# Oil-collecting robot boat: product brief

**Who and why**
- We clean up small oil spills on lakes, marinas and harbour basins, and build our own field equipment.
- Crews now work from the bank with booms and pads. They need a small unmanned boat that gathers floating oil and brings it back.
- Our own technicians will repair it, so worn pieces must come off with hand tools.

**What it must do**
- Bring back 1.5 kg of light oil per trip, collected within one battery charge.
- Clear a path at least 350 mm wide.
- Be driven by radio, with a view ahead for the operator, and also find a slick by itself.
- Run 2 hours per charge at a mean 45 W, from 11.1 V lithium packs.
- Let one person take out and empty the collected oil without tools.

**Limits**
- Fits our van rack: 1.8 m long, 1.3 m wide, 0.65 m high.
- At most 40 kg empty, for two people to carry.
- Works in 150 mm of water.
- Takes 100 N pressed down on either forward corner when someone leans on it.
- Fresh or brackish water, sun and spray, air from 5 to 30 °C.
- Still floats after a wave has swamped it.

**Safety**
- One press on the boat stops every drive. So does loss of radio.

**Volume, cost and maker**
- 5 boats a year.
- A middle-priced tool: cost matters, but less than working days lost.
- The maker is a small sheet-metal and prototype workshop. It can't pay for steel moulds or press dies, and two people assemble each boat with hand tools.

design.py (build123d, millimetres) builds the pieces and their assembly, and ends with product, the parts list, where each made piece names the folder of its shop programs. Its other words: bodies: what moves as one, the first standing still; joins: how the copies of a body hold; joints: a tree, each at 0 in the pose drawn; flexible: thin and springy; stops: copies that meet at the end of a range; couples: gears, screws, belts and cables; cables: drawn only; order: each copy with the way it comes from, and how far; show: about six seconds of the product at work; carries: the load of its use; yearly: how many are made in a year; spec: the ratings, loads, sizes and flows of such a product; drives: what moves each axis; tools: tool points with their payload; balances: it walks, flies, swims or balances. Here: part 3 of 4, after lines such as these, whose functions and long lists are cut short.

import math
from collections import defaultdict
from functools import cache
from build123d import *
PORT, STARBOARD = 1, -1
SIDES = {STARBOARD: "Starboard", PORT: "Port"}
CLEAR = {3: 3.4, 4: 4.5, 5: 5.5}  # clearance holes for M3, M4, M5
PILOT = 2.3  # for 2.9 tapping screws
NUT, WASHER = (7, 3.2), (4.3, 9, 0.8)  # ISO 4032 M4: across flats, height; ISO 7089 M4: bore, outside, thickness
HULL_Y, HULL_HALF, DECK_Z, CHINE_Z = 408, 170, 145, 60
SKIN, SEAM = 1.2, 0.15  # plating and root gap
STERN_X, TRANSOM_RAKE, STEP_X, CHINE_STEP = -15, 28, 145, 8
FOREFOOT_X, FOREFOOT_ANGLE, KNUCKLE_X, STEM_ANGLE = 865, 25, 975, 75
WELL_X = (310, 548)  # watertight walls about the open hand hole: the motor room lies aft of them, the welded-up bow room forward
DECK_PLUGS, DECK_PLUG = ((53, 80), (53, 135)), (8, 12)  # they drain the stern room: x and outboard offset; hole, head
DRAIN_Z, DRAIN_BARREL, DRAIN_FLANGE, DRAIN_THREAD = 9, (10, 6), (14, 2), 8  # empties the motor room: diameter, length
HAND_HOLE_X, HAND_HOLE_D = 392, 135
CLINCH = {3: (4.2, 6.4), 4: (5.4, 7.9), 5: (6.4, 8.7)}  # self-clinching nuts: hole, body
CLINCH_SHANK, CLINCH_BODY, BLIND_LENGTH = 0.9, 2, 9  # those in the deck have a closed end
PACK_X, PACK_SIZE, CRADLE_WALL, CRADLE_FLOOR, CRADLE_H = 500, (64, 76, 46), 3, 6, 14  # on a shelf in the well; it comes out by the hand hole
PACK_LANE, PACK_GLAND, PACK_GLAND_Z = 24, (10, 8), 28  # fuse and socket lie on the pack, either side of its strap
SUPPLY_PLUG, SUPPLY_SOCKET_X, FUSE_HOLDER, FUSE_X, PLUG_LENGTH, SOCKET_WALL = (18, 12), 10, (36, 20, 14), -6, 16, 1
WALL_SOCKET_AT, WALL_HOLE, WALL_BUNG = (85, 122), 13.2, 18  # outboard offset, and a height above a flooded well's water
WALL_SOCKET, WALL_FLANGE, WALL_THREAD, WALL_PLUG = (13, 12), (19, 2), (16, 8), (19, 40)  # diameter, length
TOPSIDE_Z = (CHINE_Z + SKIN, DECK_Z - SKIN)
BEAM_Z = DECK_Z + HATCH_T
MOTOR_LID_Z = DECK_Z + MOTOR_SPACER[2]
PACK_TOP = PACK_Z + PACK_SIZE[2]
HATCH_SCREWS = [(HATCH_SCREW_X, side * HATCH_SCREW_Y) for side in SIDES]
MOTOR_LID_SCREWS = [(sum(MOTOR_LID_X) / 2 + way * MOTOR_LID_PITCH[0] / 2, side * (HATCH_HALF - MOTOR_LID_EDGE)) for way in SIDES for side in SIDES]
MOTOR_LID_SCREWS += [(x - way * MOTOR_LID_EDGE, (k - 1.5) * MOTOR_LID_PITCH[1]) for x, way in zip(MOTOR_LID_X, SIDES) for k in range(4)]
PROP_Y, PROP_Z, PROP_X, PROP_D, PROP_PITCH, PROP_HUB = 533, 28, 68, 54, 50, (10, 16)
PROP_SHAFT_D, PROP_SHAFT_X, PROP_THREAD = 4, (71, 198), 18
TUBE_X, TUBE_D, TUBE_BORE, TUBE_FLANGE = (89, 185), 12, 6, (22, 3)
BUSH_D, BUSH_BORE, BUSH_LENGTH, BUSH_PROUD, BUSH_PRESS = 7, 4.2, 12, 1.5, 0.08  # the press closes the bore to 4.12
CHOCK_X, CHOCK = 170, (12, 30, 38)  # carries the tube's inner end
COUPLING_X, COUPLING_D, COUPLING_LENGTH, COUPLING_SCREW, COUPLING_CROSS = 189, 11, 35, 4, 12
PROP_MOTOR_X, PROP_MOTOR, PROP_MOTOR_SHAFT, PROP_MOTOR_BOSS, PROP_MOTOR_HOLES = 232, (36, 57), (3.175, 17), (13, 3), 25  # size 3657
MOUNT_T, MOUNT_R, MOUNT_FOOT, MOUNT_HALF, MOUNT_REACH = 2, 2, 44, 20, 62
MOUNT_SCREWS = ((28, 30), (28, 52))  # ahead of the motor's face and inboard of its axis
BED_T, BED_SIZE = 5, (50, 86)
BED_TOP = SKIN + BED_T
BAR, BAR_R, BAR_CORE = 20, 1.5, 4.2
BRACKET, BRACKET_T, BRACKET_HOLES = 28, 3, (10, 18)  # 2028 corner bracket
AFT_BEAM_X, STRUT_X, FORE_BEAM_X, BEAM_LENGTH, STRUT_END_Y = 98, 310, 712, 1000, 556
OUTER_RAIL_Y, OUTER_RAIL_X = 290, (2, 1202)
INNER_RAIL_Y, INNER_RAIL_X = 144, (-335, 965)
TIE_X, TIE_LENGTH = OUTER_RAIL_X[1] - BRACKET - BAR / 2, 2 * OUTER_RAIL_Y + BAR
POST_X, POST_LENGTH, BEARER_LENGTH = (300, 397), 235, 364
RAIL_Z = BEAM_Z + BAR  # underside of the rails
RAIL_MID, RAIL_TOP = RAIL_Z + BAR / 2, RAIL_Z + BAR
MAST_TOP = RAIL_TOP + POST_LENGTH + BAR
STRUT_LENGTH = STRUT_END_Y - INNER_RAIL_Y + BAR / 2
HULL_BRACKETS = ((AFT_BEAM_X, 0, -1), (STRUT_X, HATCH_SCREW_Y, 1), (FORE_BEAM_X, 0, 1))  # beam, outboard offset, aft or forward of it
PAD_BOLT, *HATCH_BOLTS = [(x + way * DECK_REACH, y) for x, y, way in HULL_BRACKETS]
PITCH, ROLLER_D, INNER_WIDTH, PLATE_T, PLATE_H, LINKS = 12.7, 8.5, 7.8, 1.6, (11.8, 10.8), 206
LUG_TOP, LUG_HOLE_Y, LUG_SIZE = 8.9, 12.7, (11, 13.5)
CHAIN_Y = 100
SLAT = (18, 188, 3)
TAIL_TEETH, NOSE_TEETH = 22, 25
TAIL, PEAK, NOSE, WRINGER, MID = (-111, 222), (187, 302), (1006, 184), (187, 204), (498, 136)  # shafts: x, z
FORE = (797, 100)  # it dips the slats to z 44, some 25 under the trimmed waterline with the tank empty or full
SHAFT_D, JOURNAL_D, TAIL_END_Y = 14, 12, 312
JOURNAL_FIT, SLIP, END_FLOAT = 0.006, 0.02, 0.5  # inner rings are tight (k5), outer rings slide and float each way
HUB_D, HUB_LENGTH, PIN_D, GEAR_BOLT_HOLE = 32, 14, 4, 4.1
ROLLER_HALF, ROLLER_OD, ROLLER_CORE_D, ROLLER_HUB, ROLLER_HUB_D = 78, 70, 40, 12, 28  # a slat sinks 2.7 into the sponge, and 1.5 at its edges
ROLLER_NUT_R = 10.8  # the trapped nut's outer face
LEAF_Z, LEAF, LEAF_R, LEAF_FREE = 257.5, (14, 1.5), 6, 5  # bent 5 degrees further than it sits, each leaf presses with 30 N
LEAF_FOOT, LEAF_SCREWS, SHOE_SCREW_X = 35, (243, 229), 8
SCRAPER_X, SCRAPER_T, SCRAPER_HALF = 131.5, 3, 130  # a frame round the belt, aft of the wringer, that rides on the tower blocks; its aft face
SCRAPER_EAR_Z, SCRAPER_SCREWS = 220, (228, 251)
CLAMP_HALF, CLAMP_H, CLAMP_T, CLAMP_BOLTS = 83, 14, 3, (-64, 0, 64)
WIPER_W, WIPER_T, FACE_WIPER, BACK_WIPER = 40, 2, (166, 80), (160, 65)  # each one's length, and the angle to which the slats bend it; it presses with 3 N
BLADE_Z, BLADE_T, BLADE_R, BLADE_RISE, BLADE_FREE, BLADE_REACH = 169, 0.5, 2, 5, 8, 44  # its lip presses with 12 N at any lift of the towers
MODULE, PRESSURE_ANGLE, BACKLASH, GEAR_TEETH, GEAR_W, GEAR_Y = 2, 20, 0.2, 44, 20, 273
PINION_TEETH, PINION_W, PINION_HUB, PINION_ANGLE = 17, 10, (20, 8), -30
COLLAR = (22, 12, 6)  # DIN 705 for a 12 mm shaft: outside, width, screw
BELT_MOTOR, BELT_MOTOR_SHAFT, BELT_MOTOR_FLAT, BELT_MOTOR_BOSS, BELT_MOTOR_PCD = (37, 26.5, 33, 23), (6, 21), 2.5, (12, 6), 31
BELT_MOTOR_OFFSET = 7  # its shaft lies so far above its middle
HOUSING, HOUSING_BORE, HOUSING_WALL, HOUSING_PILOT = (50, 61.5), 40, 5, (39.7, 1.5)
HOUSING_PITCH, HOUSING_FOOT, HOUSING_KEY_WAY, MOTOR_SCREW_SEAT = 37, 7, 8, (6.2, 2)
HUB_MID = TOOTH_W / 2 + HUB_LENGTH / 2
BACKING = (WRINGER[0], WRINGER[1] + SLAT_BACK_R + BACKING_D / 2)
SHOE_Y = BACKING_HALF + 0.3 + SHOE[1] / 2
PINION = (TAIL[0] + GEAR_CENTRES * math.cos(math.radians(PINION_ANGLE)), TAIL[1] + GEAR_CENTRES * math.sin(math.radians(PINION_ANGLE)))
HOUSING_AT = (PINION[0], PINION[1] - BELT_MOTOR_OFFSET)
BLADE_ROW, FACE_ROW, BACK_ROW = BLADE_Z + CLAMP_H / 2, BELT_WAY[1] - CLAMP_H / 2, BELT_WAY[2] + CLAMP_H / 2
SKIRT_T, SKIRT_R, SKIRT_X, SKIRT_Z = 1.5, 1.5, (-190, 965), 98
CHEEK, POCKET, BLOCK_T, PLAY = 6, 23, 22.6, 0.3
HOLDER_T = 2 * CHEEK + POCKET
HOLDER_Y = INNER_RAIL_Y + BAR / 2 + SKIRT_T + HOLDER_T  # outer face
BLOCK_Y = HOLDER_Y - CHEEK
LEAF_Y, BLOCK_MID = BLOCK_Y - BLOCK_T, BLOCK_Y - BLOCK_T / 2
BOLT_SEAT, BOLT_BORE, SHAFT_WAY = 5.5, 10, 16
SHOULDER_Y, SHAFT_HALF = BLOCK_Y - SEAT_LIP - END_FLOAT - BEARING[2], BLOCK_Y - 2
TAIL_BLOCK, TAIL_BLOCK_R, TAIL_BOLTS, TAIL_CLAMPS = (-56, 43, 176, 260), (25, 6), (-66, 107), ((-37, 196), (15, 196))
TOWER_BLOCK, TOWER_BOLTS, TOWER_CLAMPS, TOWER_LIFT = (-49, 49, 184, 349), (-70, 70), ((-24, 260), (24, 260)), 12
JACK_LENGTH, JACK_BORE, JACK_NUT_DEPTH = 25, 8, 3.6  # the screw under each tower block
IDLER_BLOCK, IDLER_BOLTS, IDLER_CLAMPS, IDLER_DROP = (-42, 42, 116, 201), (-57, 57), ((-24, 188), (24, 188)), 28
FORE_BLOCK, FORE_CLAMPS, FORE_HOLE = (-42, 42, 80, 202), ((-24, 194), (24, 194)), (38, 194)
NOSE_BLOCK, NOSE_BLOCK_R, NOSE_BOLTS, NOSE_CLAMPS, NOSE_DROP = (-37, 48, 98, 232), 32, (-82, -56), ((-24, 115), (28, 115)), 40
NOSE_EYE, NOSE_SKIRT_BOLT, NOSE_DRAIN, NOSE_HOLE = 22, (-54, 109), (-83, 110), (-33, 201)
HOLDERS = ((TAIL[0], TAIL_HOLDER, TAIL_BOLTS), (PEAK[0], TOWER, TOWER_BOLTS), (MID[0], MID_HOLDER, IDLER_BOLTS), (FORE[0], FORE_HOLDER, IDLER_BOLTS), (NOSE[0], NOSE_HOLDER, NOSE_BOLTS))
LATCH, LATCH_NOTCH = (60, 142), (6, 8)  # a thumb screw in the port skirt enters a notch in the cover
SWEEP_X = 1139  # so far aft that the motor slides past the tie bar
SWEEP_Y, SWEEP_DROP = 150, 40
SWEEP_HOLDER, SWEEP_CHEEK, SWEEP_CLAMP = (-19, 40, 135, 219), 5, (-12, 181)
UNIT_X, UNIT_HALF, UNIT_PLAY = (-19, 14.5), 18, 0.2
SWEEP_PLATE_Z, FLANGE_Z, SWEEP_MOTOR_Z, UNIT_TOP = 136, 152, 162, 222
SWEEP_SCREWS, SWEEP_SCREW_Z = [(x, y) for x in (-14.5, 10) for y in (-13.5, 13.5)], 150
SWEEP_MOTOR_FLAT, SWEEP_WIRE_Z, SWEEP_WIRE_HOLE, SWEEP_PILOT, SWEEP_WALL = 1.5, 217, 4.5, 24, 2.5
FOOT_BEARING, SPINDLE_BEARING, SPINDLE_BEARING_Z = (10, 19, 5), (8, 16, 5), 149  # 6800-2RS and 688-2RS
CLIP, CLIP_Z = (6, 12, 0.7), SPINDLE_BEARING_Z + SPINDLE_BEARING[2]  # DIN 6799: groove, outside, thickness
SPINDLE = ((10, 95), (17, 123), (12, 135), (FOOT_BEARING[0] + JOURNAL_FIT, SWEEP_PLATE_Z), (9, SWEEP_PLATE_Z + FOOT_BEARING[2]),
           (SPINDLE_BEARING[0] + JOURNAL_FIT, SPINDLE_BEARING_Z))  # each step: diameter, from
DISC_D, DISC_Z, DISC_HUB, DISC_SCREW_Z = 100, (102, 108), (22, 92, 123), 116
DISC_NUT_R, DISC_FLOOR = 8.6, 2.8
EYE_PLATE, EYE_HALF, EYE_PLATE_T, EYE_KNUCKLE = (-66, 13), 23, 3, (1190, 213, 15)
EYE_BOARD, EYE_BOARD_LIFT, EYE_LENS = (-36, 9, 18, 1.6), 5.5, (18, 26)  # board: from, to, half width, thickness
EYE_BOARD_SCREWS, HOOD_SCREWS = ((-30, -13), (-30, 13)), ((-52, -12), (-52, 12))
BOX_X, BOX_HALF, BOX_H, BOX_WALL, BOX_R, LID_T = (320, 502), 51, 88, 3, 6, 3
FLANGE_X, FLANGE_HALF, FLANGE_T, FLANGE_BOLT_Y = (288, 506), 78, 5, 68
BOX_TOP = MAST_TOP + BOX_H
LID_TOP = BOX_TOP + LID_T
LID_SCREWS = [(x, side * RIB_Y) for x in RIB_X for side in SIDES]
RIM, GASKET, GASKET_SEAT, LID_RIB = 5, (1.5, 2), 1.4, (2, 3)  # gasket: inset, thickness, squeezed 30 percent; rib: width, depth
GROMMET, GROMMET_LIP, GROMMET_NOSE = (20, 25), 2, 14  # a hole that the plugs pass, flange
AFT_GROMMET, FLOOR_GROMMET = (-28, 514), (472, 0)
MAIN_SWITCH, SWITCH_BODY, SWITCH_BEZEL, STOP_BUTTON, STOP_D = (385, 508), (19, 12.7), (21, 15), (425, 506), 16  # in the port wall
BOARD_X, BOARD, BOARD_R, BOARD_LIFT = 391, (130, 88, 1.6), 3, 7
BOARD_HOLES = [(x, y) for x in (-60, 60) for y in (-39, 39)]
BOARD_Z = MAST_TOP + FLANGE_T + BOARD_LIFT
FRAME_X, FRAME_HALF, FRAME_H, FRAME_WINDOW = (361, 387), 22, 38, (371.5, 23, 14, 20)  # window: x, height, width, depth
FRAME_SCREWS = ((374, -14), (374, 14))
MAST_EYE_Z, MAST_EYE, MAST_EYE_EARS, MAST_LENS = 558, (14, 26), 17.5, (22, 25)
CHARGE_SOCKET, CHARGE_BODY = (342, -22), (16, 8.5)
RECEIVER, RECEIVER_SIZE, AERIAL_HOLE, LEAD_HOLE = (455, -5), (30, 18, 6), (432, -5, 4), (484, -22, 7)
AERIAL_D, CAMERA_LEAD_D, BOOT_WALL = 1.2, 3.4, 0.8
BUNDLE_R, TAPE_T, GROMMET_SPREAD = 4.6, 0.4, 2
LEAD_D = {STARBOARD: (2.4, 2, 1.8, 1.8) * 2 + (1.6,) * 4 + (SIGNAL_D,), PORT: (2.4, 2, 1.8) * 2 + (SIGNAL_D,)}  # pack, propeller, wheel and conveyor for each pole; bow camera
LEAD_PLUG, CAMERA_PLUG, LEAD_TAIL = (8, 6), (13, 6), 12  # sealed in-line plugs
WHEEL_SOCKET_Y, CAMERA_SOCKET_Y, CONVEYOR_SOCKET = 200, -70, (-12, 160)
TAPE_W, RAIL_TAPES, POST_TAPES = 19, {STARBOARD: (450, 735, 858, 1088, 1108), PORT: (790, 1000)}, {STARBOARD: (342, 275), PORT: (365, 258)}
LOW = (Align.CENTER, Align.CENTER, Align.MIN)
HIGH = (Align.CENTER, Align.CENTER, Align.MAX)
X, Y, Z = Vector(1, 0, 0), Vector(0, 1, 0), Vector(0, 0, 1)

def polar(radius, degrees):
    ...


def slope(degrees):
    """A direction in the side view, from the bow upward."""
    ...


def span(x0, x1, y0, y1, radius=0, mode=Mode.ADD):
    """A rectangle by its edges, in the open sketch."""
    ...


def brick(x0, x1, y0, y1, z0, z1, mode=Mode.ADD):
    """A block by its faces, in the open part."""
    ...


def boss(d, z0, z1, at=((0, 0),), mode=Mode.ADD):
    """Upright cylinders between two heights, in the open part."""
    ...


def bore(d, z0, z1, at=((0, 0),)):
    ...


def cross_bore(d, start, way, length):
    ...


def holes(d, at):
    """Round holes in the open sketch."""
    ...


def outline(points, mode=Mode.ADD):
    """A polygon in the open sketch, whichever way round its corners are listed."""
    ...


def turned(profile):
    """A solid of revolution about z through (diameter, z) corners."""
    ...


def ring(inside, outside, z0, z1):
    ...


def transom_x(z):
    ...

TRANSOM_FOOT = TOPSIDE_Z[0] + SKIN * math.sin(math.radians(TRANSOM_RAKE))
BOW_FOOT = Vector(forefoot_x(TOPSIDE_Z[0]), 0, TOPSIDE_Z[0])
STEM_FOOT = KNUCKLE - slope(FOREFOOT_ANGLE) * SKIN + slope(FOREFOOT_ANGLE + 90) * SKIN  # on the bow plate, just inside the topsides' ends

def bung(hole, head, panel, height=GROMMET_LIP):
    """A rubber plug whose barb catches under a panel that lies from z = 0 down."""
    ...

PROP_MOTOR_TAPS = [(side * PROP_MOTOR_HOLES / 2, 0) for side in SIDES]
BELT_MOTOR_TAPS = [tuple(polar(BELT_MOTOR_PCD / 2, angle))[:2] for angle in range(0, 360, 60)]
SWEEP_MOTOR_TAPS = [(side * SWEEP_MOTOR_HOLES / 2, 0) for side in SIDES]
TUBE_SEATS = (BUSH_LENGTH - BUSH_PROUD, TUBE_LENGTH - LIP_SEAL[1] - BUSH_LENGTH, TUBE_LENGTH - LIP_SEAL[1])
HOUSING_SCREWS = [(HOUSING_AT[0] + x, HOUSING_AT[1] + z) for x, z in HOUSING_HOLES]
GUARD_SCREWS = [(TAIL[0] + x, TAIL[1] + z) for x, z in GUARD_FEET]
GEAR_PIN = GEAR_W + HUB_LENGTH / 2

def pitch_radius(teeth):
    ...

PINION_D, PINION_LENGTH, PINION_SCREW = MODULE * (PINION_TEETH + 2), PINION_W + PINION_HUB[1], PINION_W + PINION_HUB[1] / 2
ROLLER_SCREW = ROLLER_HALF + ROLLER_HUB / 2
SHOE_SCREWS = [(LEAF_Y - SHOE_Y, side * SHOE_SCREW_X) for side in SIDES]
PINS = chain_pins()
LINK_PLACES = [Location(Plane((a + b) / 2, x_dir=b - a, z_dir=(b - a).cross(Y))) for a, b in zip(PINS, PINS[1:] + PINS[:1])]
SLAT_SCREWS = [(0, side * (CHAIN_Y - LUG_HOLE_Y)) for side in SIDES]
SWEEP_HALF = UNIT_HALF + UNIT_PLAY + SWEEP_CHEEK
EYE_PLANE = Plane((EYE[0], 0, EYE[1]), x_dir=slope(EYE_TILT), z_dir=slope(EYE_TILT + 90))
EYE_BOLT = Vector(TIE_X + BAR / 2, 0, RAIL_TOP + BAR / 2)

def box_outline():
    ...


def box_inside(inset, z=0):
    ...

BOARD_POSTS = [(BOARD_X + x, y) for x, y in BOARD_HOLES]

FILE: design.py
def make_box_lid():
    """A rib underneath centres it in the rim, and stiffens it over the gasket."""
    with BuildPart() as part:
        with BuildSketch(Plane.XY.offset(BOX_TOP)):
            add(box_outline())
            holes(CLEAR[3], [*LID_SCREWS, *FRAME_SCREWS])
            for x, y, d in (AERIAL_HOLE, LEAD_HOLE):
                holes(d, [(x, y)])
            with Locations(CHARGE_SOCKET):
                Rectangle(CHARGE_BODY[0] + PLAY, CHARGE_BODY[1] + PLAY, mode=Mode.SUBTRACT)
        extrude(amount=LID_T)
        with BuildSketch(Plane.XY.offset(BOX_TOP)):
            add(box_inside(RIM + PLAY))
            add(box_inside(RIM + PLAY + LID_RIB[0]), mode=Mode.SUBTRACT)
        extrude(amount=-LID_RIB[1])
    return part.part


def make_camera_frame():
    x, z, width, height = FRAME_WINDOW
    with BuildPart() as part:
        with BuildSketch(Plane.XZ):
            span(*FRAME_X, LID_TOP, LID_TOP + FRAME_H)
            with Locations((x, LID_TOP + z)):
                RectangleRounded(width, height, 1, mode=Mode.SUBTRACT)
        extrude(amount=FRAME_HALF, both=True)
        bore(PILOT, LID_TOP, LID_TOP + 9, FRAME_SCREWS)
        for side in SIDES:
            cross_bore(PILOT, (FRAME_X[1], side * MAST_EYE_EARS, MAST_EYE_Z), -X, 10)
    return part.part


def make_mast_camera():
    """Looks along z, from its back at z = 0; M12 x 0.5 lens mount."""
    length, size = MAST_EYE
    with BuildPart() as part:
        with BuildSketch():
            SlotCenterToCenter(2 * MAST_EYE_EARS, 8)
            holes(3.2, [(side * MAST_EYE_EARS, 0) for side in SIDES])
        extrude(amount=3)
        with BuildSketch():
            RectangleRounded(size, size, 3)
        extrude(amount=length)
        bore(12, length - 7, length)
    return part.part


def make_mast_lens():
    d, length = MAST_LENS
    return turned([(0, -6), (12, -6), (12, 0), (d + 4, 0), (d + 4, 4), (d, 5), (d, length), (d - 5, length), (d - 8, length - 2), (0, length - 1)])


def make_controller_board():
    with BuildPart() as part:
        with BuildSketch():
            RectangleRounded(*BOARD[:2], BOARD_R)
            holes(3.2, BOARD_HOLES)
        extrude(amount=BOARD[2])
    return part.part


SEATS = [polar(3.4, 36 * k) for k in range(10)] + [polar(1.1, 120 * k) for k in range(3)]  # a lead's place in its bundle
WAYS = {side: list(zip(LEAD_D[side], SEATS[::round(len(SEATS) / len(LEAD_D[side]))])) for side in SIDES}


def grommet(hole, flange, ways, height=GROMMET_LIP):
    """A plug that grips each lead in a way of its own: (diameter, place)."""
    with BuildPart() as part:
        add(bung(hole, flange, BOX_WALL, height))
        for d, place in ways:
            bore(d, height, -BOX_WALL - GROMMET_LIP, [tuple(place)[:2]])
    return part.part


def split_grommet(side, height):
    """Closed round a side's leads once their plugs are through the hole. Its slit isn't drawn"""
    return grommet(*GROMMET, [(d, seat * GROMMET_SPREAD) for d, seat in WAYS[side]], height)


def lid_grommet(hole, d):
    return grommet(hole[2], hole[2] + 4, [(d, (0, 0))])


def make_main_switch():
    with BuildPart() as part:
        Box(*SWITCH_BODY, 11, align=HIGH)
        Box(*SWITCH_BEZEL, 2, align=LOW)
        with BuildSketch(Plane.XZ):
            outline([(-8.3, 2), (8.3, 2), (8.3, 5.1), (-8.3, 3.1)])
        extrude(amount=5, both=True)
        for side in SIDES:
            brick(side * 3.1, side * 3.9, -2.4, 2.4, -11, -17.1)
    return part.part


def make_switch_boot():
    with BuildPart() as part:
        Box(SWITCH_BEZEL[0] + 2 * BOOT_WALL, SWITCH_BEZEL[1] + 2 * BOOT_WALL, 6 + BOOT_WALL, align=LOW)
        Box(*SWITCH_BEZEL, 6, align=LOW, mode=Mode.SUBTRACT)
    return part.part


def make_stop_button():
    with BuildPart() as part:
        add(turned([(0, -24), (STOP_D, -24), (STOP_D, 0), (20, 0), (20, 3), (12, 3), (12, 9), (24, 9), (24, 14), (18, 18), (0, 19)]))
        for side in SIDES:
            brick(side * 3.5, side * 4, -1.4, 1.4, -24, -30)
    return part.part


def make_charge_socket():
    """Three-pole panel socket under its cap, on the lid at z = 0."""
    with BuildPart() as part:
        Box(*CHARGE_BODY, 10, align=HIGH)
        with BuildSketch():
            RectangleRounded(22, 14, 4)
        extrude(amount=24)
        fillet(part.edges().group_by(Axis.Z)[-1], 3)
    return part.part


def make_receiver():
    with BuildPart() as part:
        Box(*RECEIVER_SIZE, align=HIGH)
    return part.part


def tape_wrap(leads):
    """Round an extrusion along z, and any leads on its +x face."""
    half, top = BAR / 2, BAR / 2 + 2 * BUNDLE_R + 1
    with BuildSketch() as inside:
        outline([(-half, -half), (half, -half), *[(top, side * BUNDLE_R) for side in SIDES if leads], (half, half), (-half, half)])
    with BuildPart() as part:
        with BuildSketch():
            offset(inside.sketch, TAPE_T)
            add(inside.sketch, mode=Mode.SUBTRACT)
        extrude(amount=TAPE_W / 2, both=True)
    return part.part


def tape_strip(length):
    with BuildPart() as part:
        brick(0, length, -TAPE_W / 2, TAPE_W / 2, 0, TAPE_T)
    return part.part


# ================================================================ standard parts
KEY = {3: 2.5, 4: 3, 5: 4}


def screw(d, length, head, key, depth):
    """head: (diameter, z) corners from its bearing face up."""
    tip = 0.12 * d
    with BuildPart() as part:
        add(turned([(0, -length), (d - 2 * tip, -length), (d, tip - length), (d, 0), *head, (0, head[-1][1])]))
        with BuildSketch(Plane.XY.offset(head[-1][1])):
            RegularPolygon(key / 2, 6, major_radius=False)
        extrude(amount=-depth, mode=Mode.SUBTRACT)
    return part.part


def cap_screw(d, length):
    """ISO 4762"""
    across = 1.5 * d + 1
    return screw(d, length, [(across, 0), (across, 0.9 * d), (across - 0.16 * d, d)], KEY[d], 0.55 * d)


def button_screw(d, length):
    """ISO 7380"""
    return screw(d, length, [(1.9 * d, 0), (1.9 * d, 0.08 * d), (1.72 * d, 0.22 * d), (0.76 * d, 0.55 * d)], d / 2 + 0.5, 0.35 * d)


def set_screw(d, length):
    """ISO 4026"""
    return screw(d, length, [(d - 0.2, 0)], d / 2, d / 2)


def tapping_screw(length):
    with BuildPart() as part:
        add(turned([(0, -length), (0.6, -length), (2.9, 2.3 - length), (2.9, 0), (5.5, 0), (5.5, 1.4), (3.6, 2.4), (0, 2.4)]))
        brick(-1.4, 1.4, -0.35, 0.35, 1, 2.4, Mode.SUBTRACT)
        brick(-0.35, 0.35, -1.4, 1.4, 1, 2.4, Mode.SUBTRACT)
    return part.part


def hex_nut(d, flats, height, collar=0):
    with BuildPart() as part:
        with BuildSketch():
            RegularPolygon(flats / 2, 6, major_radius=False)
        extrude(amount=height)
        if collar:
            boss(flats - 0.5, height, collar)
        bore(d, 0, height + collar)
    return part.part


def make_thumb_screw():
    """DIN 464 M5 x 12"""
    return turned([(0, -12), (4, -12), (5, -11.5), (5, 0), (10, 0), (10, 7.5), (19, 7.5), (20, 8), (20, 11), (19, 11.5), (0, 11.5)])


def make_clip():
    """DIN 6799, open toward +x."""
    with BuildPart() as part:
        add(ring(*CLIP[:2], 0, CLIP[2]))
        brick(0, CLIP[1], -0.44 * CLIP[0], 0.44 * CLIP[0], 0, CLIP[2], Mode.SUBTRACT)
    return part.part


def clinch_nut(d, length=CLINCH_BODY, closed=False):
    """Its shank goes into the sheet under z = 0."""
    shank, body = CLINCH[d]
    with BuildPart() as part:
        boss(shank, -CLINCH_SHANK, 0)
        boss(body, 0, CLINCH_BODY)
        if closed:
            boss(d + 1, 0, length)
        bore(d, -CLINCH_SHANK, length - closed)
    return part.part


def dowel(length):
    """ISO 2338"""
    return turned([(0, 0), (PIN_D - 0.8, 0), (PIN_D, 0.4), (PIN_D, length - 0.4), (PIN_D - 0.8, length), (0, length)])


def race(size, outer):
    split = size[0] + 0.32 * (size[1] - size[0])
    return ring(split + 0.1, size[1], 0, size[2]) if outer else ring(size[0], split, 0, size[2])


# ================================================================ where each copy stands, and the order in which it goes in
places, bodies, joins, order = defaultdict(list), defaultdict(list), [], []
slots = {}  # for each extrusion: the way it runs, and the step that slides its nuts in


def facing(origin, way, x_dir=None):
    """A place whose z points along way."""
    return Location(Plane(origin, x_dir=x_dir, z_dir=way))


def copy(piece, place, body=None):
    places[piece].append(place)
    name = f"{piece}-{len(places[piece])}"
    if body:
        bodies[body].append(name)
    return name


def put(steps, names, way=None, travel=60, **words):
    """One step of assembly: names come in from way."""
    step = {"put": [names] if isinstance(names, str) else list(names), **words}
    if way is not None and steps:
        step.update({"from": list(way), "travel": travel})
    steps.append(step)
    return names


def put_group(steps, name, group, way=None, travel=60, **words):
    steps.append({"group": name, "steps": group})
    steps.append({"put": ["@" + name], **words, **({"from": list(way), "travel": travel} if way is not None else {})})


def join(kind, first, *others):
    joins.extend([first, other, kind] for other in others)


def fasten(steps, piece, points, way, body=None, travel=40):
    """Screws, nuts or inserts whose z points along way, from which they come."""
    return put(steps, [copy(piece, facing(point, way), body) for point in points], way, travel)


def put_bar(steps, piece, start, along, length, way, travel, across=None):
    name = put(steps, copy(piece, facing(start, along, across)), way, travel)
    put(steps, [], along, length + BAR)
    slots[name] = (along, steps[-1]["put"])
    return name


def slot_nut(bar_name, point, normal):
    along, loaded = slots[bar_name]
    loaded.append(copy("Slot nut", facing(point, normal, along)))


def slot_screws(steps, bar_name, points, normal, piece, grip):
    """Screws through grip into nuts that wait in the bar's slot at points."""
    for point in points:
        slot_nut(bar_name, point, normal)
    return fasten(steps, piece, [Vector(point) + normal * grip for point in points], normal)


def put_bracket(steps, corner, foot, upright, bar_name, hole):
    """Screws a bracket's upright leg to a bar. Gives the point at which its foot is to be screwed down."""
    put(steps, copy("Corner bracket", facing(corner, upright, foot)), foot, 40)
    slot_screws(steps, bar_name, [corner + upright * hole], foot, "Screw M5x8", BRACKET_T)
    return corner + foot * BRACKET_HOLES[1]


def grub(steps, piece, axis_point, way, shaft_d, length, body, locked_in=None):
    """A set screw; in a metal thread it gets thread-locking compound."""
    screws = fasten(steps, piece, [Vector(axis_point) + way * (shaft_d / 2 + length)], way, body, 20)
    if locked_in:
        join("glue", locked_in, *screws)


def beside(side, x, y):
    """The frame of a holder, block or skirt whose outer face lies y from the centre line."""
    return facing((x, side * y, 0), -side * Y, side * X)


def across(station, y):
    return Vector(station[0], y, station[1])


def lay_side_frame(side):
    """A conveyor rail with its skirt and five holders."""
    steps, face, hand = [], INNER_RAIL_Y + BAR / 2, SIDES[side]
    rail = put_bar(steps, "Conveyor rail", (INNER_RAIL_X[0], side * INNER_RAIL_Y, RAIL_MID), X, INNER_RAIL_X[1] - INNER_RAIL_X[0], None, 0, Z)
    plate = put(steps, copy(f"{hand} skirt", beside(side, 0, face + SKIRT_T)), side * Y, 80)
    if side == PORT:
        join("press", plate, *fasten(steps, "Clinch nut", [across(LATCH, face + SKIRT_T)], Y))
    for piece, (x, _, bolts) in zip((f"{hand} tail holder", "Tower", "Mid holder", "Fore holder", f"{hand} nose holder"), HOLDERS):
        put(steps, copy(piece, beside(side, x, HOLDER_Y)), side * Y)
        slot_screws(steps, rail, [(x + bolt, side * face, RAIL_MID) for bolt in bolts], side * Y, "Screw M5x12", SKIRT_T + BOLT_SEAT)
    through_bolts(steps, side, [NOSE_SKIRT_BOLT], HOLDER_T + SKIRT_T)
    jack = Vector(PEAK[0], side * BLOCK_MID, TOWER_BLOCK[2])
    put(steps, copy("Nut M4", facing(jack - Z * JACK_NUT_DEPTH, Z, X)), Z, 110)
    fasten(steps, "Screw M4x25", [jack - Z * JACK_LENGTH], -Z, travel=60)
    return rail, steps


def through_bolts(steps, side, points, grip):
    fasten(steps, "Button screw M5x45", [(NOSE[0] + x, side * HOLDER_Y, z) for x, z in points], side * Y, travel=60)
    fasten(steps, "Lock nut M5", [(NOSE[0] + x, side * (HOLDER_Y - grip), z) for x, z in points], -side * Y, travel=15)

def lay_frame():
    """Both side frames, threaded onto the beams and struts."""
    frames = {side: lay_side_frame(side) for side in SIDES}
    order.extend(frames[STARBOARD][1])
    beams, middle = {}, BEAM_Z + BAR / 2
    for x in (AFT_BEAM_X, FORE_BEAM_X):
        beams[x, PORT] = beams[x, STARBOARD] = put_bar(order, "Cross beam", (x, -BEAM_LENGTH / 2, middle), Y, BEAM_LENGTH, Y, BEAM_LENGTH, Z)
    put_group(order, "port side frame", frames[PORT][1], Y, BEAM_LENGTH / 2)
    for side in SIDES:
        beams[STRUT_X, side] = put_bar(order, "Strut", (STRUT_X, side * (STRUT_END_Y - STRUT_LENGTH), middle), side * Y, STRUT_LENGTH, side * Y, 100, Z)
        slot_screws(order, frames[side][0], [(x, side * INNER_RAIL_Y, RAIL_Z) for x in (AFT_BEAM_X, STRUT_X, FORE_BEAM_X)], -Z, "Button screw M5x25", BAR)
    return {side: frames[side][0] for side in SIDES}, beams


def phase(station, reach):
    """The direction from a sprocket's axis to a chain pin that lies on it."""
    pin = min(PINS, key=lambda p: (p - across(station, 0) - X * reach).length) - across(station, 0)
    return math.degrees(math.atan2(pin.Z, pin.X))


TAIL_PHASE, NOSE_PHASE = phase(TAIL, -pitch_radius(TAIL_TEETH)), phase(NOSE, pitch_radius(NOSE_TEETH))
wheels = {}  # (shaft, side): the wheel on which that side's chain lies


def lay_shaft(body, station, wheel="Chain wheel", angle=90):
    """The steps that build a shaft with its wheels and bearings."""
    steps, clock = [], slope(angle)
    shaft = put(steps, copy("Tail shaft" if station is TAIL else "Idler shaft", facing(across(station, 0), -Y, clock), body))
    if station is WRINGER:
        roller, place = [], facing(across(station, 0), Y, clock)
        join("glue", put(roller, copy("Wringer core", place, body)), put(roller, copy("Wringer sleeve", place, body), Y, 2 * ROLLER_HALF + 20))
        nut = put(roller, copy("Nut M4", facing(across(station, ROLLER_SCREW) + clock * ROLLER_NUT_R, -clock, Y), body), Y, 15)
        put_group(steps, "wringer roller", roller, Y, 2 * SHAFT_HALF)
        grub(steps, "Set screw M4x6", across(station, ROLLER_SCREW), clock, SHAFT_D, 6, body, nut)
    for side in SIDES:
        wheels[body, side] = put(steps, copy(wheel, facing(across(station, side * CHAIN_Y), side * Y, clock), body), side * Y, 250)
        hub = across(station, side * (CHAIN_Y + HUB_MID))
        if station is TAIL:
            join("press", wheels[body, side], put(steps, copy("Pin 4x32", facing(hub - clock * (HUB_D / 2), clock), body), clock, 60))
        else:
            grub(steps, "Set screw M4x8", hub, clock, SHAFT_D, 8, body)
        place = facing(across(station, side * SHOULDER_Y), side * Y)
        inner, _ = put(steps, [copy("Bearing inner", place, body), copy("Bearing outer", place)], side * Y, 160)
        join("press", shaft, inner)
    return steps


def lay_leaf(steps, side, block):
    """The leaf on a tower block, with the shoe at its tip."""
    leaf, root = [], facing((BACKING[0], side * LEAF_Y, LEAF_Z), Z, -side * Y)
    join("press", block, *fasten(steps, "Insert M4", [(BACKING[0], side * LEAF_Y, z) for z in LEAF_SCREWS], -side * Y, travel=15))
    put(leaf, copy("Roller spring", root))
    put(leaf, copy("Roller shoe", facing(across(BACKING, side * SHOE_Y), -Y, X)), -Z)
    fasten(leaf, "Tapping screw 9.5", [(root * Pos(x, y, LEAF[1])).position for x, y in SHOE_SCREWS], Z)
    put_group(steps, f"{SIDES[side].lower()} leaf", leaf, -side * Y)
    fasten(steps, "Button screw M4x8", [(BACKING[0], side * (LEAF_Y - LEAF[1]), z) for z in LEAF_SCREWS], -side * Y)


def lay_scrapers(steps):
    """The frame with its blade and wipers, screwed to both tower blocks."""
    group, rows = [], (("Doctor blade", BLADE_ROW, BLADE_T, -Z), ("Face wiper", FACE_ROW, WIPER_T, Z), ("Back wiper", BACK_ROW, WIPER_T, -Z))
    plate = put(group, copy("Scraper frame", facing((SCRAPER_X, 0, 0), X, Y)))
    join("press", plate, *fasten(group, "Clinch nut M4", [(SCRAPER_X + SCRAPER_T, y, z) for y in CLAMP_BOLTS for _, z, _, _ in rows], X))
    for piece, z, thickness, edge in rows:
        seat = Vector(SCRAPER_X - thickness, 0, z)
        place = facing(seat, X, edge) if piece == "Doctor blade" else facing(seat + X * thickness, -X, edge)  # the blade bends forward, the wipers aft
        put(group, copy(piece, place), path=[list(edge * 6), list(-X * 60)])
        put(group, copy("Blade clamp", facing(seat, -X, Z)), -X)
        fasten(group, "Button screw M4x12", [seat + (-CLAMP_T, y, 0) for y in CLAMP_BOLTS], -X)
    put_group(steps, "scrapers", group, -X, 80)
    fasten(steps, "Button screw M4x8", [(SCRAPER_X, side * BLOCK_MID, z) for side in SIDES for z in SCRAPER_SCREWS], -X)


def lay_blocks(name, x, shafts, piece, clamps, way):
    """Bearing blocks go onto both ends of the shafts; all goes into the holders, from above or below, and is clamped."""
    steps, washer = list(shafts[0]), WASHER[2] * (clamps is not TAIL_CLAMPS)
    for side in SIDES:
        block_steps = []
        block = put(block_steps, copy(piece.format(SIDES[side]), beside(side, x, BLOCK_Y)))
        if clamps:
            join("press", block, *fasten(block_steps, "Insert M4", [(x + dx, side * BLOCK_Y, z) for dx, z in clamps], side * Y, travel=15))
        if clamps is TOWER_CLAMPS:
            join("press", block, *fasten(block_steps, "Insert M4", [(SCRAPER_X + SCRAPER_T, side * BLOCK_MID, z) for z in SCRAPER_SCREWS], -X, travel=15))
            lay_leaf(block_steps, side, block)
        put_group(steps, f"{SIDES[side].lower()} {name} block", block_steps, side * Y, 160)
        if clamps is TOWER_CLAMPS and side == STARBOARD:
            put_group(steps, "wringer shaft", shafts[1], Y, 40)
            put(steps, copy("Backing roller", facing(across(BACKING, 0), Y), "backing roller"), path=[list(Y * 8), list(X * 100)])
    if clamps is TOWER_CLAMPS:
        lay_scrapers(steps)
    put_group(order, f"{name} shaft", steps, way, 200)
    for side in SIDES:
        if clamps:
            if washer:  # over the slots
                fasten(order, "Washer M4", [(x + dx, side * HOLDER_Y, z) for dx, z in clamps], side * Y)
            fasten(order, "Button screw M4x12", [(x + dx, side * (HOLDER_Y + washer), z) for dx, z in clamps], side * Y)
        else:
            through_bolts(order, side, NOSE_CLAMPS, HOLDER_T)


def lay_conveyor_drive():
    steps, motor_steps, face = [], [], across(PINION, HOUSING_WALL - HOLDER_Y - HOUSING[1])
    mesh = PINION_ANGLE + 180 - (TAIL_PHASE - PINION_ANGLE) % (360 / GEAR_TEETH) * GEAR_TEETH / PINION_TEETH + 180 / PINION_TEETH
    case = facing(face - Z * BELT_MOTOR_OFFSET, -Y, X)
    put(motor_steps, [copy("Conveyor motor", case), copy("Conveyor motor shaft", facing(face, -Y, slope(mesh)), "pinion")])
    join("glue", "Conveyor motor-1", put(motor_steps, copy("Thermal cut-out", case), Z, 20))
    put(steps, copy("Motor housing", facing(across(HOUSING_AT, -HOLDER_Y), -Y, X)))
    put_group(steps, "conveyor motor", motor_steps, Y, 100)
    fasten(steps, "Button screw M3x6", [(case * Pos(x, y, HOUSING_WALL - MOTOR_SCREW_SEAT[1])).position for x, y in BELT_MOTOR_TAPS], -Y)
    put_group(order, "conveyor drive", steps, -Y, 140)
    fasten(order, "Screw M4x12", [(x, -HOLDER_Y - HOUSING_FOOT, z) for x, z in HOUSING_SCREWS], -Y, travel=100)
    pinion = put(order, copy("Pinion", facing(across(PINION, 1 - GEAR_Y), Y, slope(mesh)), "pinion"), -Y, 30)
    grub(order, "Set screw M4x6", across(PINION, 1 - GEAR_Y + PINION_SCREW), slope(mesh), 2 * BELT_MOTOR_FLAT, 6, "pinion", pinion)
    clock = slope(TAIL_PHASE)
    put(order, copy("Drive gear", facing(across(TAIL, -GEAR_Y), Y, clock), "conveyor"), -Y, 100)
    hub = across(TAIL, GEAR_PIN - GEAR_Y)
    fasten(order, "Screw M4x40", [hub + clock * (HUB_D / 2)], clock, "conveyor", 60)
    fasten(order, "Lock nut M4", [hub - clock * (HUB_D / 2)], -clock, "conveyor", 12)
    lay_in_line("conveyor", "Lead", "Starboard tail holder-1")
    collar = put(order, copy("Collar", facing(across(TAIL, -GEAR_Y), -Y, Z), "conveyor"), -Y)
    grub(order, "Set screw M6x6", across(TAIL, -GEAR_Y - COLLAR[1] / 2), Z, JOURNAL_D - SLIP, 6, "conveyor", collar)
    put(order, copy("Gear guard", facing(across(TAIL, -HOLDER_Y), -Y, X)), -Y, 130)
    fasten(order, "Screw M4x12", [(x, -HOLDER_Y - HOUSING_FOOT, z) for x, z in GUARD_SCREWS], -Y, travel=120)


def lay_belt():
    """Slats are screwed to the open chains at the bench, with the heads inside the loop, where they clear the backing roller's shoes.
    The belt is then led round the wheels, and closed by its connecting links."""
    steps = []
    put(steps, [copy(f"{SIDES[side]} chain", Pos(Y=side * CHAIN_Y)) for side in SIDES])
    for link in LINK_PLACES[::2]:
        out, over_wringer = link.z_axis.direction, (link.position - across(WRINGER, 0)).length < ROLLER_OD
        put(steps, copy("Slat", link * Pos(Z=LUG_TOP)), *((Y, 2 * SLAT[1]) if over_wringer else (out, 10)))
        screws = [copy("Button screw M4x12", facing((link * Pos(x, y, LUG_TOP - PLATE_T)).position, -out)) for x, y in SLAT_SCREWS]
        put(steps, screws, path=[list(-out * 28), list(Y * 2 * SLAT[1])])  # from the side, between the runs
        put(steps, [copy("Lock nut M4", link * Pos(x, y, LUG_TOP + SLAT[2])) for x, y in SLAT_SCREWS], out, 10)
    put_group(order, "belt", steps, in_place="wound")


def lay_conveyor():
    join("press", "Starboard tail holder-1", *fasten(order, "Insert M4", [(x, -HOLDER_Y, z) for x, z in [*HOUSING_SCREWS, *GUARD_SCREWS]], -Y, travel=15))
    lay_blocks("tail", TAIL[0], [lay_shaft("conveyor", TAIL, "Tail sprocket", TAIL_PHASE)], "{} tail block", TAIL_CLAMPS, Z)
    lay_blocks("peak", PEAK[0], [lay_shaft("peak", PEAK), lay_shaft("wringer", WRINGER)], "{} tower block", TOWER_CLAMPS, Z)
    lay_blocks("mid", MID[0], [lay_shaft("mid idler", MID)], "Idler block", IDLER_CLAMPS, -Z)
    lay_blocks("fore", FORE[0], [lay_shaft("fore idler", FORE)], "Fore block", FORE_CLAMPS, -Z)
    lay_blocks("nose", NOSE[0], [lay_shaft("nose", NOSE, "Nose sprocket", NOSE_PHASE)], "{} nose block", (), Z)
    lay_conveyor_drive()
    lay_belt()


def sweep_name(side):
    return f"{SIDES[side].lower()} wheel"


def pack_name(side):
    return f"{SIDES[side].lower()} pack"


def unit_name(side):
    return f"{SIDES[side].lower()} unit"


unit_clamps, unit_stops = {}, {}  # for each side: the holder with a clamp's washer, and with the screw that stands in its slot


def lay_spindle(side, axis):
    """The spindle in its two bearings."""
    steps, shaft, body, unit = [], [], sweep_name(side), unit_name(side)
    bearing = lambda kind, z: [copy(f"{kind} bearing inner", Pos(axis + Z * z), body), copy(f"{kind} bearing outer", Pos(axis + Z * z), unit)]
    put(steps, copy("Sweep plate", Pos(axis), unit))
    spindle = put(shaft, copy("Spindle", Pos(axis), body))
    join("press", spindle, put(shaft, bearing("Foot", SWEEP_PLATE_Z), Z)[0])
    put_group(steps, f"{SIDES[side].lower()} spindle", shaft, -Z)
    join("press", spindle, put(steps, bearing("Spindle", SPINDLE_BEARING_Z), Z)[0])
    join("snap", spindle, put(steps, copy("Clip 6", Pos(axis + Z * CLIP_Z), body), -X, 30))
    return steps


def lay_gathering_unit(side):
    body, unit, axis, hand = sweep_name(side), unit_name(side), Vector(SWEEP_X, side * SWEEP_Y), SIDES[side]
    steps, motor, cap, wheel, face = lay_spindle(side, axis), [], [], [], facing(axis + Z * SWEEP_MOTOR_Z, -Z, X)
    clamp = lambda way, y: axis + (SWEEP_CLAMP[0], way * y, SWEEP_CLAMP[1])
    put(motor, copy("Sweep flange", Pos(axis), unit))
    case, _ = put(motor, [copy("Sweep motor", face, unit), copy("Sweep motor shaft", face, body)], Z)
    join("glue", case, put(motor, copy("Sweep cut-out", facing(face.position, -Z, -X), unit), Y, 20))
    fasten(motor, "Button screw M3x6", [axis + (x, y, SWEEP_MOTOR_Z - SWEEP_WALL) for x, y in SWEEP_MOTOR_TAPS], -Z, unit)
    put_group(steps, f"{hand.lower()} sweep motor", motor, Z)
    housing = put(cap, copy("Sweep housing", Pos(axis), unit))
    for way in SIDES:
        join("press", housing, *fasten(cap, "Insert M4", [clamp(way, UNIT_HALF)], way * Y, unit, 15))
    put_group(steps, f"{hand.lower()} sweep housing", cap, Z, 70)
    fasten(steps, "Tapping screw 19", [axis + (x, y, SWEEP_SCREW_Z) for x, y in SWEEP_SCREWS], -Z, unit)
    saddle = put(steps, copy("Sweep holder", Pos(axis)), X)
    for way in SIDES:
        unit_clamps[side] = [*fasten(steps, "Washer M4", [clamp(way, SWEEP_HALF)], way * Y, unit), saddle]
        unit_stops[side] = [*fasten(steps, "Button screw M4x12", [clamp(way, SWEEP_HALF + WASHER[2])], way * Y, unit), saddle]
    put(wheel, copy(f"{hand} gathering wheel", Pos(axis), body))
    nut = put(wheel, copy("Nut M4", facing(axis + (DISC_NUT_R, 0, DISC_SCREW_Z), -X, Z), body), Z, 15)
    put_group(steps, body, wheel, -Z)
    fasten(steps, "Button screw M5x10", [axis + Z * DISC_HUB[1]], -Z, body)
    grub(steps, "Set screw M4x6", axis + Z * DISC_SCREW_Z, X, SPINDLE[0][0], 6, body, nut)
    return steps


IN_LINE = {  # each socket's back, the way in which it opens, the face on which it is stuck, and its plug's size
    **{sweep_name(side): (Vector(TIE_X, side * WHEEL_SOCKET_Y, RAIL_TOP + BAR), side * Y, Z, LEAD_PLUG) for side in SIDES},
    **{pack_name(side): (Vector(PACK_X + SUPPLY_SOCKET_X, side * HULL_Y - PACK_LANE, PACK_TOP), -X, Z, SUPPLY_PLUG) for side in SIDES},
    "bow camera": (Vector(TIE_X, CAMERA_SOCKET_Y, RAIL_TOP + BAR), -Y, Z, CAMERA_PLUG), "conveyor": (across(CONVEYOR_SOCKET, -HOLDER_Y), X, -Y, LEAD_PLUG)}


def in_line(name):
    """The place of a sealed in-line socket."""
    foot, way, normal, size = IN_LINE[name]
    return facing(foot + normal * (size[1] / 2 + SOCKET_WALL), way, normal.cross(way))


def lay_in_line(name, kind, carrier):
    """The socket ends a unit's short leads, and the plug the harness."""
    _, way, normal, _ = IN_LINE[name]
    half = put(order, copy(f"{kind} socket", in_line(name)), normal, 30)
    join("glue", carrier, half)
    join("press", half, put(order, copy(f"{kind} plug", in_line(name) * Pos(Z=LEAD_TAIL)), way, 12))


def lay_bow_camera():
    steps, up = [], EYE_PLANE.z_dir
    on_plate = lambda points, z: [EYE_PLANE.from_local_coords((x, y, z)) for x, y in points]
    put(steps, copy("Camera stand", Pos()))
    put(steps, copy("Vision module", Location(EYE_PLANE) * Pos(Z=EYE_PLATE_T + EYE_BOARD_LIFT)), up)
    fasten(steps, "Tapping screw 9.5", on_plate(EYE_BOARD_SCREWS, EYE_PLATE_T + EYE_BOARD_LIFT + EYE_BOARD[3]), up)
    put(steps, copy("Camera hood", Location(EYE_PLANE) * Pos(Z=EYE_PLATE_T)), up)
    fasten(steps, "Tapping screw 9.5", on_plate(HOOD_SCREWS, 0), -up)
    return steps


rail_brackets = {}


def lay_arms(beams):
    """The outer rails, and across their tips the tie bar with the gathering units and the camera."""
    rails, steps, feet, top = {}, [], {}, RAIL_TOP + BAR
    for side in SIDES:
        rails[side] = put_bar(order, "Outer rail", (OUTER_RAIL_X[0], side * OUTER_RAIL_Y, RAIL_MID), X, OUTER_RAIL_X[1] - OUTER_RAIL_X[0], Z, 100, Z)
        for x in (AFT_BEAM_X, STRUT_X, FORE_BEAM_X):
            foot = put_bracket(order, Vector(x, side * (OUTER_RAIL_Y + BAR / 2), RAIL_Z), side * Y, Z, rails[side], BRACKET_HOLES[0])
            rail_brackets[x, side] = f"Corner bracket-{len(places['Corner bracket'])}"
            slot_screws(order, beams[x, side], [foot], Z, "Screw M5x8", BRACKET_T)
    tie = put_bar(steps, "Tie bar", (TIE_X, -TIE_LENGTH / 2, RAIL_TOP + BAR / 2), Y, TIE_LENGTH, None, 0, Z)
    put_group(steps, "bow camera", lay_bow_camera(), X)
    slot_screws(steps, tie, [EYE_BOLT], X, "Screw M5x8", BRACKET_T)
    for side in SIDES:
        put_group(steps, f"{SIDES[side].lower()} gathering unit", lay_gathering_unit(side), side * Y, TIE_LENGTH / 2)
        slot_screws(steps, tie, [(TIE_X, side * SWEEP_Y, top)], Z, "Screw M5x8", BRACKET_T)
        feet[side] = put_bracket(steps, Vector(TIE_X + BAR / 2, side * OUTER_RAIL_Y, RAIL_TOP), X, Z, tie, BRACKET_HOLES[0])
    put_group(order, "tie bar", steps, Z, 200)
    for side in SIDES:
        slot_screws(order, rails[side], [feet[side]], Z, "Screw M5x8", BRACKET_T)
        lay_in_line(sweep_name(side), "Lead", tie)
    lay_in_line("bow camera", "Camera", tie)
    return rails


def lay_mast(rails):
    """Two portals over the conveyor, gusseted along the boat at the foot and across it at the head."""
    bearers, posts, head = {}, {}, RAIL_TOP + POST_LENGTH
    for x, name in zip(POST_X, ("aft", "fore")):
        steps, feet = [], {}
        bearers[x] = put_bar(steps, "Bearer", (x, -BEARER_LENGTH / 2, head + BAR / 2), Y, BEARER_LENGTH, None, 0, Z)
        for side in SIDES:
            leg, base = [], Vector(x, side * INNER_RAIL_Y, RAIL_TOP)
            posts[x, side] = put_bar(leg, "Post", base, Z, POST_LENGTH, None, 0, X)
            feet[side] = [put_bracket(leg, base + way * (BAR / 2), way, Z, posts[x, side], BRACKET_HOLES[1]) for way in (X, -X)]
            heads = [put_bracket(leg, base + Z * POST_LENGTH + way * (BAR / 2), way, -Z, posts[x, side], BRACKET_HOLES[1]) for way in (Y, -Y)]
            put_group(steps, f"{name} {SIDES[side].lower()} post", leg, -Z)
            slot_screws(steps, bearers[x], heads, -Z, "Screw M5x8", BRACKET_T)
        put_group(order, f"{name} portal", steps, Z, 250)
        for side in SIDES:
            slot_screws(order, rails[side], feet[side], Z, "Screw M5x8", BRACKET_T)
    return bearers, posts


def lay_control_box(bearers):
    steps, lid_steps = [], []
    box = put(steps, copy("Control box", Pos()))
    join("press", box, *fasten(steps, "Insert M3", [(x, y, BOARD_Z) for x, y in BOARD_POSTS] + [(x, y, BOX_TOP) for x, y in LID_SCREWS], Z, travel=100))
    join("snap", box, put(steps, copy("Grommet", facing((BOX_X[0], *AFT_GROMMET), -X, Y)), -X, 15), put(steps, copy("Floor grommet", facing((*FLOOR_GROMMET, MAST_TOP), -Z, Y)), -Z, 15))
    put(steps, copy("Controller board", Pos(BOARD_X, 0, BOARD_Z)), Z, 100)
    fasten(steps, "Button screw M3x6", [(x, y, BOARD_Z + BOARD[2]) for x, y in BOARD_POSTS], Z, travel=100)
    join("press", box, put(steps, copy("Main switch", facing((MAIN_SWITCH[0], BOX_HALF, MAIN_SWITCH[1]), Y, X)), Y, 30))  # held by its own clips
    join("glue", box, put(steps, copy("Switch boot", facing((MAIN_SWITCH[0], BOX_HALF, MAIN_SWITCH[1]), Y, X)), Y, 30))
    put(steps, copy("Stop button", facing((STOP_BUTTON[0], BOX_HALF, STOP_BUTTON[1]), Y, X)), Y, 40)
    put(steps, copy("Stop button nut", facing((STOP_BUTTON[0], BOX_HALF - BOX_WALL, STOP_BUTTON[1]), -Y, X)), path=[list(-Y * 35), list(Z * 60)])
    join("glue", box, put(steps, copy("Lid gasket", Pos(Z=BOX_TOP - GASKET_SEAT)), Z))
    put_group(order, "control box", steps, Z)
    for x in POST_X:
        slot_screws(order, bearers[x], [(x, side * FLANGE_BOLT_Y, MAST_TOP) for side in SIDES], Z, "Screw M5x10", FLANGE_T)
    lid = put(lid_steps, copy("Box lid", Pos()))
    put(lid_steps, copy("Camera frame", Pos()), Z)
    fasten(lid_steps, "Tapping screw 9.5", [(x, y, BOX_TOP) for x, y in FRAME_SCREWS], -Z)
    back = Vector(FRAME_X[1], 0, MAST_EYE_Z)
    put(lid_steps, copy("Mast camera", facing(back, X, Y)), X)
    fasten(lid_steps, "Tapping screw 9.5", [back + (3, side * MAST_EYE_EARS, 0) for side in SIDES], X)
    put(lid_steps, copy("Mast lens", facing(back + X * MAST_EYE[0], X)), X)
    join("glue", lid, put(lid_steps, copy("Charge socket", Pos(*CHARGE_SOCKET, LID_TOP)), Z), put(lid_steps, copy("Receiver", Pos(*RECEIVER, BOX_TOP)), -Z))
    join("snap", lid, *put(lid_steps, [copy(piece, Pos(*hole[:2], LID_TOP)) for piece, hole in (("Aerial grommet", AERIAL_HOLE), ("Lead grommet", LEAD_HOLE))], Z, 15))
    put_group(order, "lid", lid_steps, Z)
    fasten(order, "Button screw M3x8", [(x, y, LID_TOP) for x, y in LID_SCREWS], Z)


def on_hull(side, points, z):
    """points: x and outboard offset."""
    return [Vector(x, side * (HULL_Y + y), z) for x, y in points]


def lay_hull_shell(side, steps):
    """TIG-welded from the bottom up, the deck last. Gives the bottom, the stern plate, the shelf, the well's walls and the deck."""
    centre = Vector(0, side * HULL_Y)
    at = lambda x=0, z=0: centre + (x, 0, z)
    athwart = lambda x: facing(at(x + (side == STARBOARD) * SKIN), side * X, side * Y)
    bottom = put(steps, copy("Bottom", Pos(centre)))
    stern, *floors = put(steps, [copy("Stern plate", athwart(STEP_X)), *[copy("Floor plate", athwart(x)) for x in WELL_X]], Z)
    bilges = [put(steps, copy(f"{SIDES[hand]} bilge side", Pos(centre)), hand * Y) for hand in SIDES]
    shelf = put(steps, copy("Chine shelf", Pos(at(z=CHINE_Z))), Z)
    *walls, web = put(steps, [copy(f"{name} bulkhead", athwart(x)) for name, x in zip(("Aft", "Mid", "Mid", "Fore"), (AFT_BEAM_X, *WELL_X, FORE_BEAM_X))], Z, 100)
    topsides = [put(steps, copy(f"{SIDES[hand]} topside", Pos(centre)), hand * Y) for hand in SIDES]
    rake = 90 - TRANSOM_RAKE
    transom = put(steps, copy("Transom", facing(at(transom_x(TRANSOM_FOOT), TRANSOM_FOOT), slope(rake - 90), slope(rake))), Z, 100)
    bow = put(steps, copy("Bow plate", facing(centre + BOW_FOOT, slope(FOREFOOT_ANGLE + 90), slope(FOREFOOT_ANGLE))), Z, 100)
    stem = put(steps, copy("Stem plate", facing(centre + STEM_FOOT, slope(STEM_ANGLE + 90), slope(STEM_ANGLE))), Z)
    deck_steps = []
    deck = put(deck_steps, copy("Deck", facing(at(z=DECK_Z - (side == PORT) * SKIN), side * Z, X)))
    for piece, points in (("Blind nut M5", [PAD_BOLT, *HATCH_BOLTS, *HATCH_SCREWS]), ("Blind nut M3", MOTOR_LID_SCREWS)):
        join("press", deck, *fasten(deck_steps, piece, on_hull(side, points, TOPSIDE_Z[1]), -Z))
    put_group(steps, f"{SIDES[side].lower()} deck", deck_steps, Z)
    join("weld", bottom, stern, *bilges, *floors, web)
    for plate in (stern, *floors):
        join("weld", plate, *bilges)
    join("weld", shelf, bottom, stern, *floors, *bilges, *walls, web, *topsides, transom, bow)
    join("weld", deck, *walls, web, *topsides, transom)  # the seam runs on over the stem plate's few millimetres of top edge
    join("weld", bow, stem)
    for topside in topsides:
        join("weld", topside, transom, bow, stem, *walls, web)
    return bottom, stern, shelf, walls[1:], deck


def propeller_name(side):
    return f"{SIDES[side].lower()} propeller"


def lay_propulsion(side, steps, bottom, stern):
    body, hand, inboard = propeller_name(side), SIDES[side], -side * Y
    on_axis = lambda x: Vector(x, side * PROP_Y, PROP_Z)
    foot, grubs = Vector(PROP_MOTOR_X, side * PROP_Y, BED_TOP), (Z * 2 + inboard).normalized()
    join("glue", bottom, put(steps, copy("Motor bed", facing(foot - Z * BED_T * (side == STARBOARD), -side * Z, X)), path=[list(inboard * 45), list(Z * 200)]))
    chock = put(steps, copy("Tube chock", facing((CHOCK_X, side * PROP_Y, 0), X, Y)), path=[list(inboard * 55), list(Z * 200)])
    tube_steps = []
    tube = put(tube_steps, copy("Stern tube", facing(on_axis(TUBE_X[0]), X)))
    join("press", tube, put(tube_steps, copy("Tube bush", facing(on_axis(TUBE_X[0] - BUSH_PROUD), X)), -X, 20),
         put(tube_steps, copy("Tube bush", facing(on_axis(TUBE_X[0] + TUBE_SEATS[2]), -X)), X, 20),
         put(tube_steps, copy("Lip seal", facing(on_axis(TUBE_X[0] + TUBE_SEATS[2]), X)), X, 20))
    put_group(steps, f"{hand.lower()} stern tube", tube_steps, -X, 220)
    join("glue", stern, tube)
    join("glue", chock, bottom, tube)
    motor_steps, face = [], facing(on_axis(PROP_MOTOR_X), -X, Y)
    put(motor_steps, copy(f"{hand} motor mount", Pos(foot)))
    put(motor_steps, [copy("Propeller motor", face), copy("Propeller motor shaft", face, body)], X)
    fasten(motor_steps, "Button screw M3x6", [(face * Pos(x, y, MOUNT_T)).position for x, y in PROP_MOTOR_TAPS], -X)
    coupling = put(motor_steps, copy("Coupling", facing(on_axis(COUPLING_X), X, grubs), body), -X)
    grub(motor_steps, "Set screw M3x4", on_axis(COUPLING_X + COUPLING_LENGTH - COUPLING_SCREW), grubs, PROP_MOTOR_SHAFT[0], 4, body, coupling)
    put_group(steps, f"{hand.lower()} motor", motor_steps, path=[list(inboard * 45), list(-X * 15), list(Z * 200)])
    fasten(steps, "Screw M4x6", [foot + X * x + inboard * y + Z * MOUNT_T for x, y in MOUNT_SCREWS], Z, travel=200)
    shaft = put(steps, copy("Propeller shaft", facing(on_axis(PROP_SHAFT_X[0]), X), body), -X, 250)
    grub(steps, "Set screw M3x4", on_axis(COUPLING_X + COUPLING_SCREW), grubs, PROP_SHAFT_D, 4, body, coupling)
    nut = put(steps, copy("Nut M4", facing(on_axis(PROP_X + PROP_HUB[1]), X), body), -X, 130)
    blades = put(steps, copy(f"{hand} propeller", facing(on_axis(PROP_X), X, side * Y - Z * 0.6), body), -X, 130)
    join("glue", shaft, nut, blades)  # thread-locking compound: the shaft turns both ways


def wall_hole(side, x):
    return Vector(x, side * (HULL_Y + WALL_SOCKET_AT[0]), WALL_SOCKET_AT[1])


def motor_socket(side):
    """Its place on the aft bulkhead of the well."""
    return wall_hole(side, WELL_X[0] + SKIN)


def fuse_place(side):
    return Vector(PACK_X + FUSE_X, side * HULL_Y + PACK_LANE, PACK_TOP)


def lay_pack(side, cradle):
    """The pack goes in by the hand hole with its fuse and socket, and is strapped down and plugged in there."""
    steps, berth = [], Vector(PACK_X, side * HULL_Y, TOPSIDE_Z[0])
    pack = put(steps, copy("Battery pack", Pos(berth + Z * CRADLE_FLOOR)))
    holder, half = put(steps, [copy("Fuse holder", Pos(fuse_place(side))), copy("Supply socket", in_line(pack_name(side)))], Z, 30)
    join("glue", pack, holder, half)
    to_hole = [list(X * (HAND_HOLE_X - PACK_X)), list(Z * 120)]
    put_group(order, pack_name(side), steps, path=[list(Z * (CRADLE_H - CRADLE_FLOOR + 1)), *to_hole])
    join("tie", put(order, copy("Battery strap", Pos(berth)), in_place="tied"), cradle, pack)
    join("press", half, put(order, copy("Supply plug", in_line(pack_name(side)) * Pos(Z=LEAD_TAIL)), path=to_hole))

def lay_hull(side, beams):
    """Motor lid, pack and plugs go in last, and come out of the finished boat in the same way."""
    steps, centre = [], Vector(0, side * HULL_Y)
    bottom, stern, shelf, walls, deck = lay_hull_shell(side, steps)
    lay_propulsion(side, steps, bottom, stern)
    drain = centre + (STEP_X, 0, DRAIN_Z)
    join("glue", stern, *fasten(steps, "Drain socket", [drain], -X))
    fasten(steps, "Drain plug", [drain - X * DRAIN_FLANGE[1]], -X)
    cradle = put(steps, copy("Battery cradle", Pos(centre + (PACK_X, 0, TOPSIDE_Z[0]))), Z, 200)
    join("glue", shelf, cradle)
    join("glue", walls[0], put(steps, copy("Motor socket", facing(motor_socket(side), X)), path=[list(X * 40), list(Z * 100)]))
    join("snap", walls[1], put(steps, copy("Bulkhead plug", facing(wall_hole(side, WELL_X[1]), -X)), path=[list(-X * 40), list(Z * 100)]))
    join("snap", deck, *put(steps, [copy("Deck plug", Pos(point)) for point in on_hull(side, DECK_PLUGS, DECK_Z)], Z, 15))
    join("glue", deck, *put(steps, [copy(piece, Pos(centre + Z * DECK_Z)) for piece in ("Beam pad", "Motor gasket")], Z))
    fasten(steps, "Lid spacer", on_hull(side, MOTOR_LID_SCREWS, DECK_Z), Z)
    put(steps, copy("Hatch", facing(centre + Z * (DECK_Z if side == PORT else BEAM_Z), side * Z, X)), Z)
    fasten(steps, "Hatch spacer", on_hull(side, HATCH_BOLTS, DECK_Z), Z)
    fasten(steps, "Button screw M5x8", on_hull(side, HATCH_SCREWS, BEAM_Z), Z)
    put_group(order, f"{SIDES[side].lower()} hull", steps, -Z, 200)
    feet = [put_bracket(order, centre + (x + way * BAR / 2, side * y, BEAM_Z), way * X, Z, beams[x, side], BRACKET_HOLES[0]) for x, y, way in HULL_BRACKETS]
    fasten(order, "Screw M5x12", [foot + Z * BRACKET_T for foot in feet], Z)
    put(order, copy("Motor lid", Pos(centre + Z * MOTOR_LID_Z)), path=[list(Z * 8), list(side * Y * 2 * HULL_HALF)])
    fasten(order, "Lid screw", on_hull(side, MOTOR_LID_SCREWS, MOTOR_LID_Z + SKIN), Z)
    lay_pack(side, cradle)
    foot = motor_socket(side) + X * WALL_FLANGE[1]
    under_hole = centre + (HAND_HOLE_X - WALL_PLUG[1] / 2, 0, foot.Z)
    put(order, copy("Motor plug", facing(foot, X)), path=[list(X * 12), list(under_hole - foot - X * 12), list(Z * 120)])


POST_LEADS = {STARBOARD: (POST_X[0], -Y), PORT: (POST_X[1], X)}  # the post that carries each side's leads, and on which face
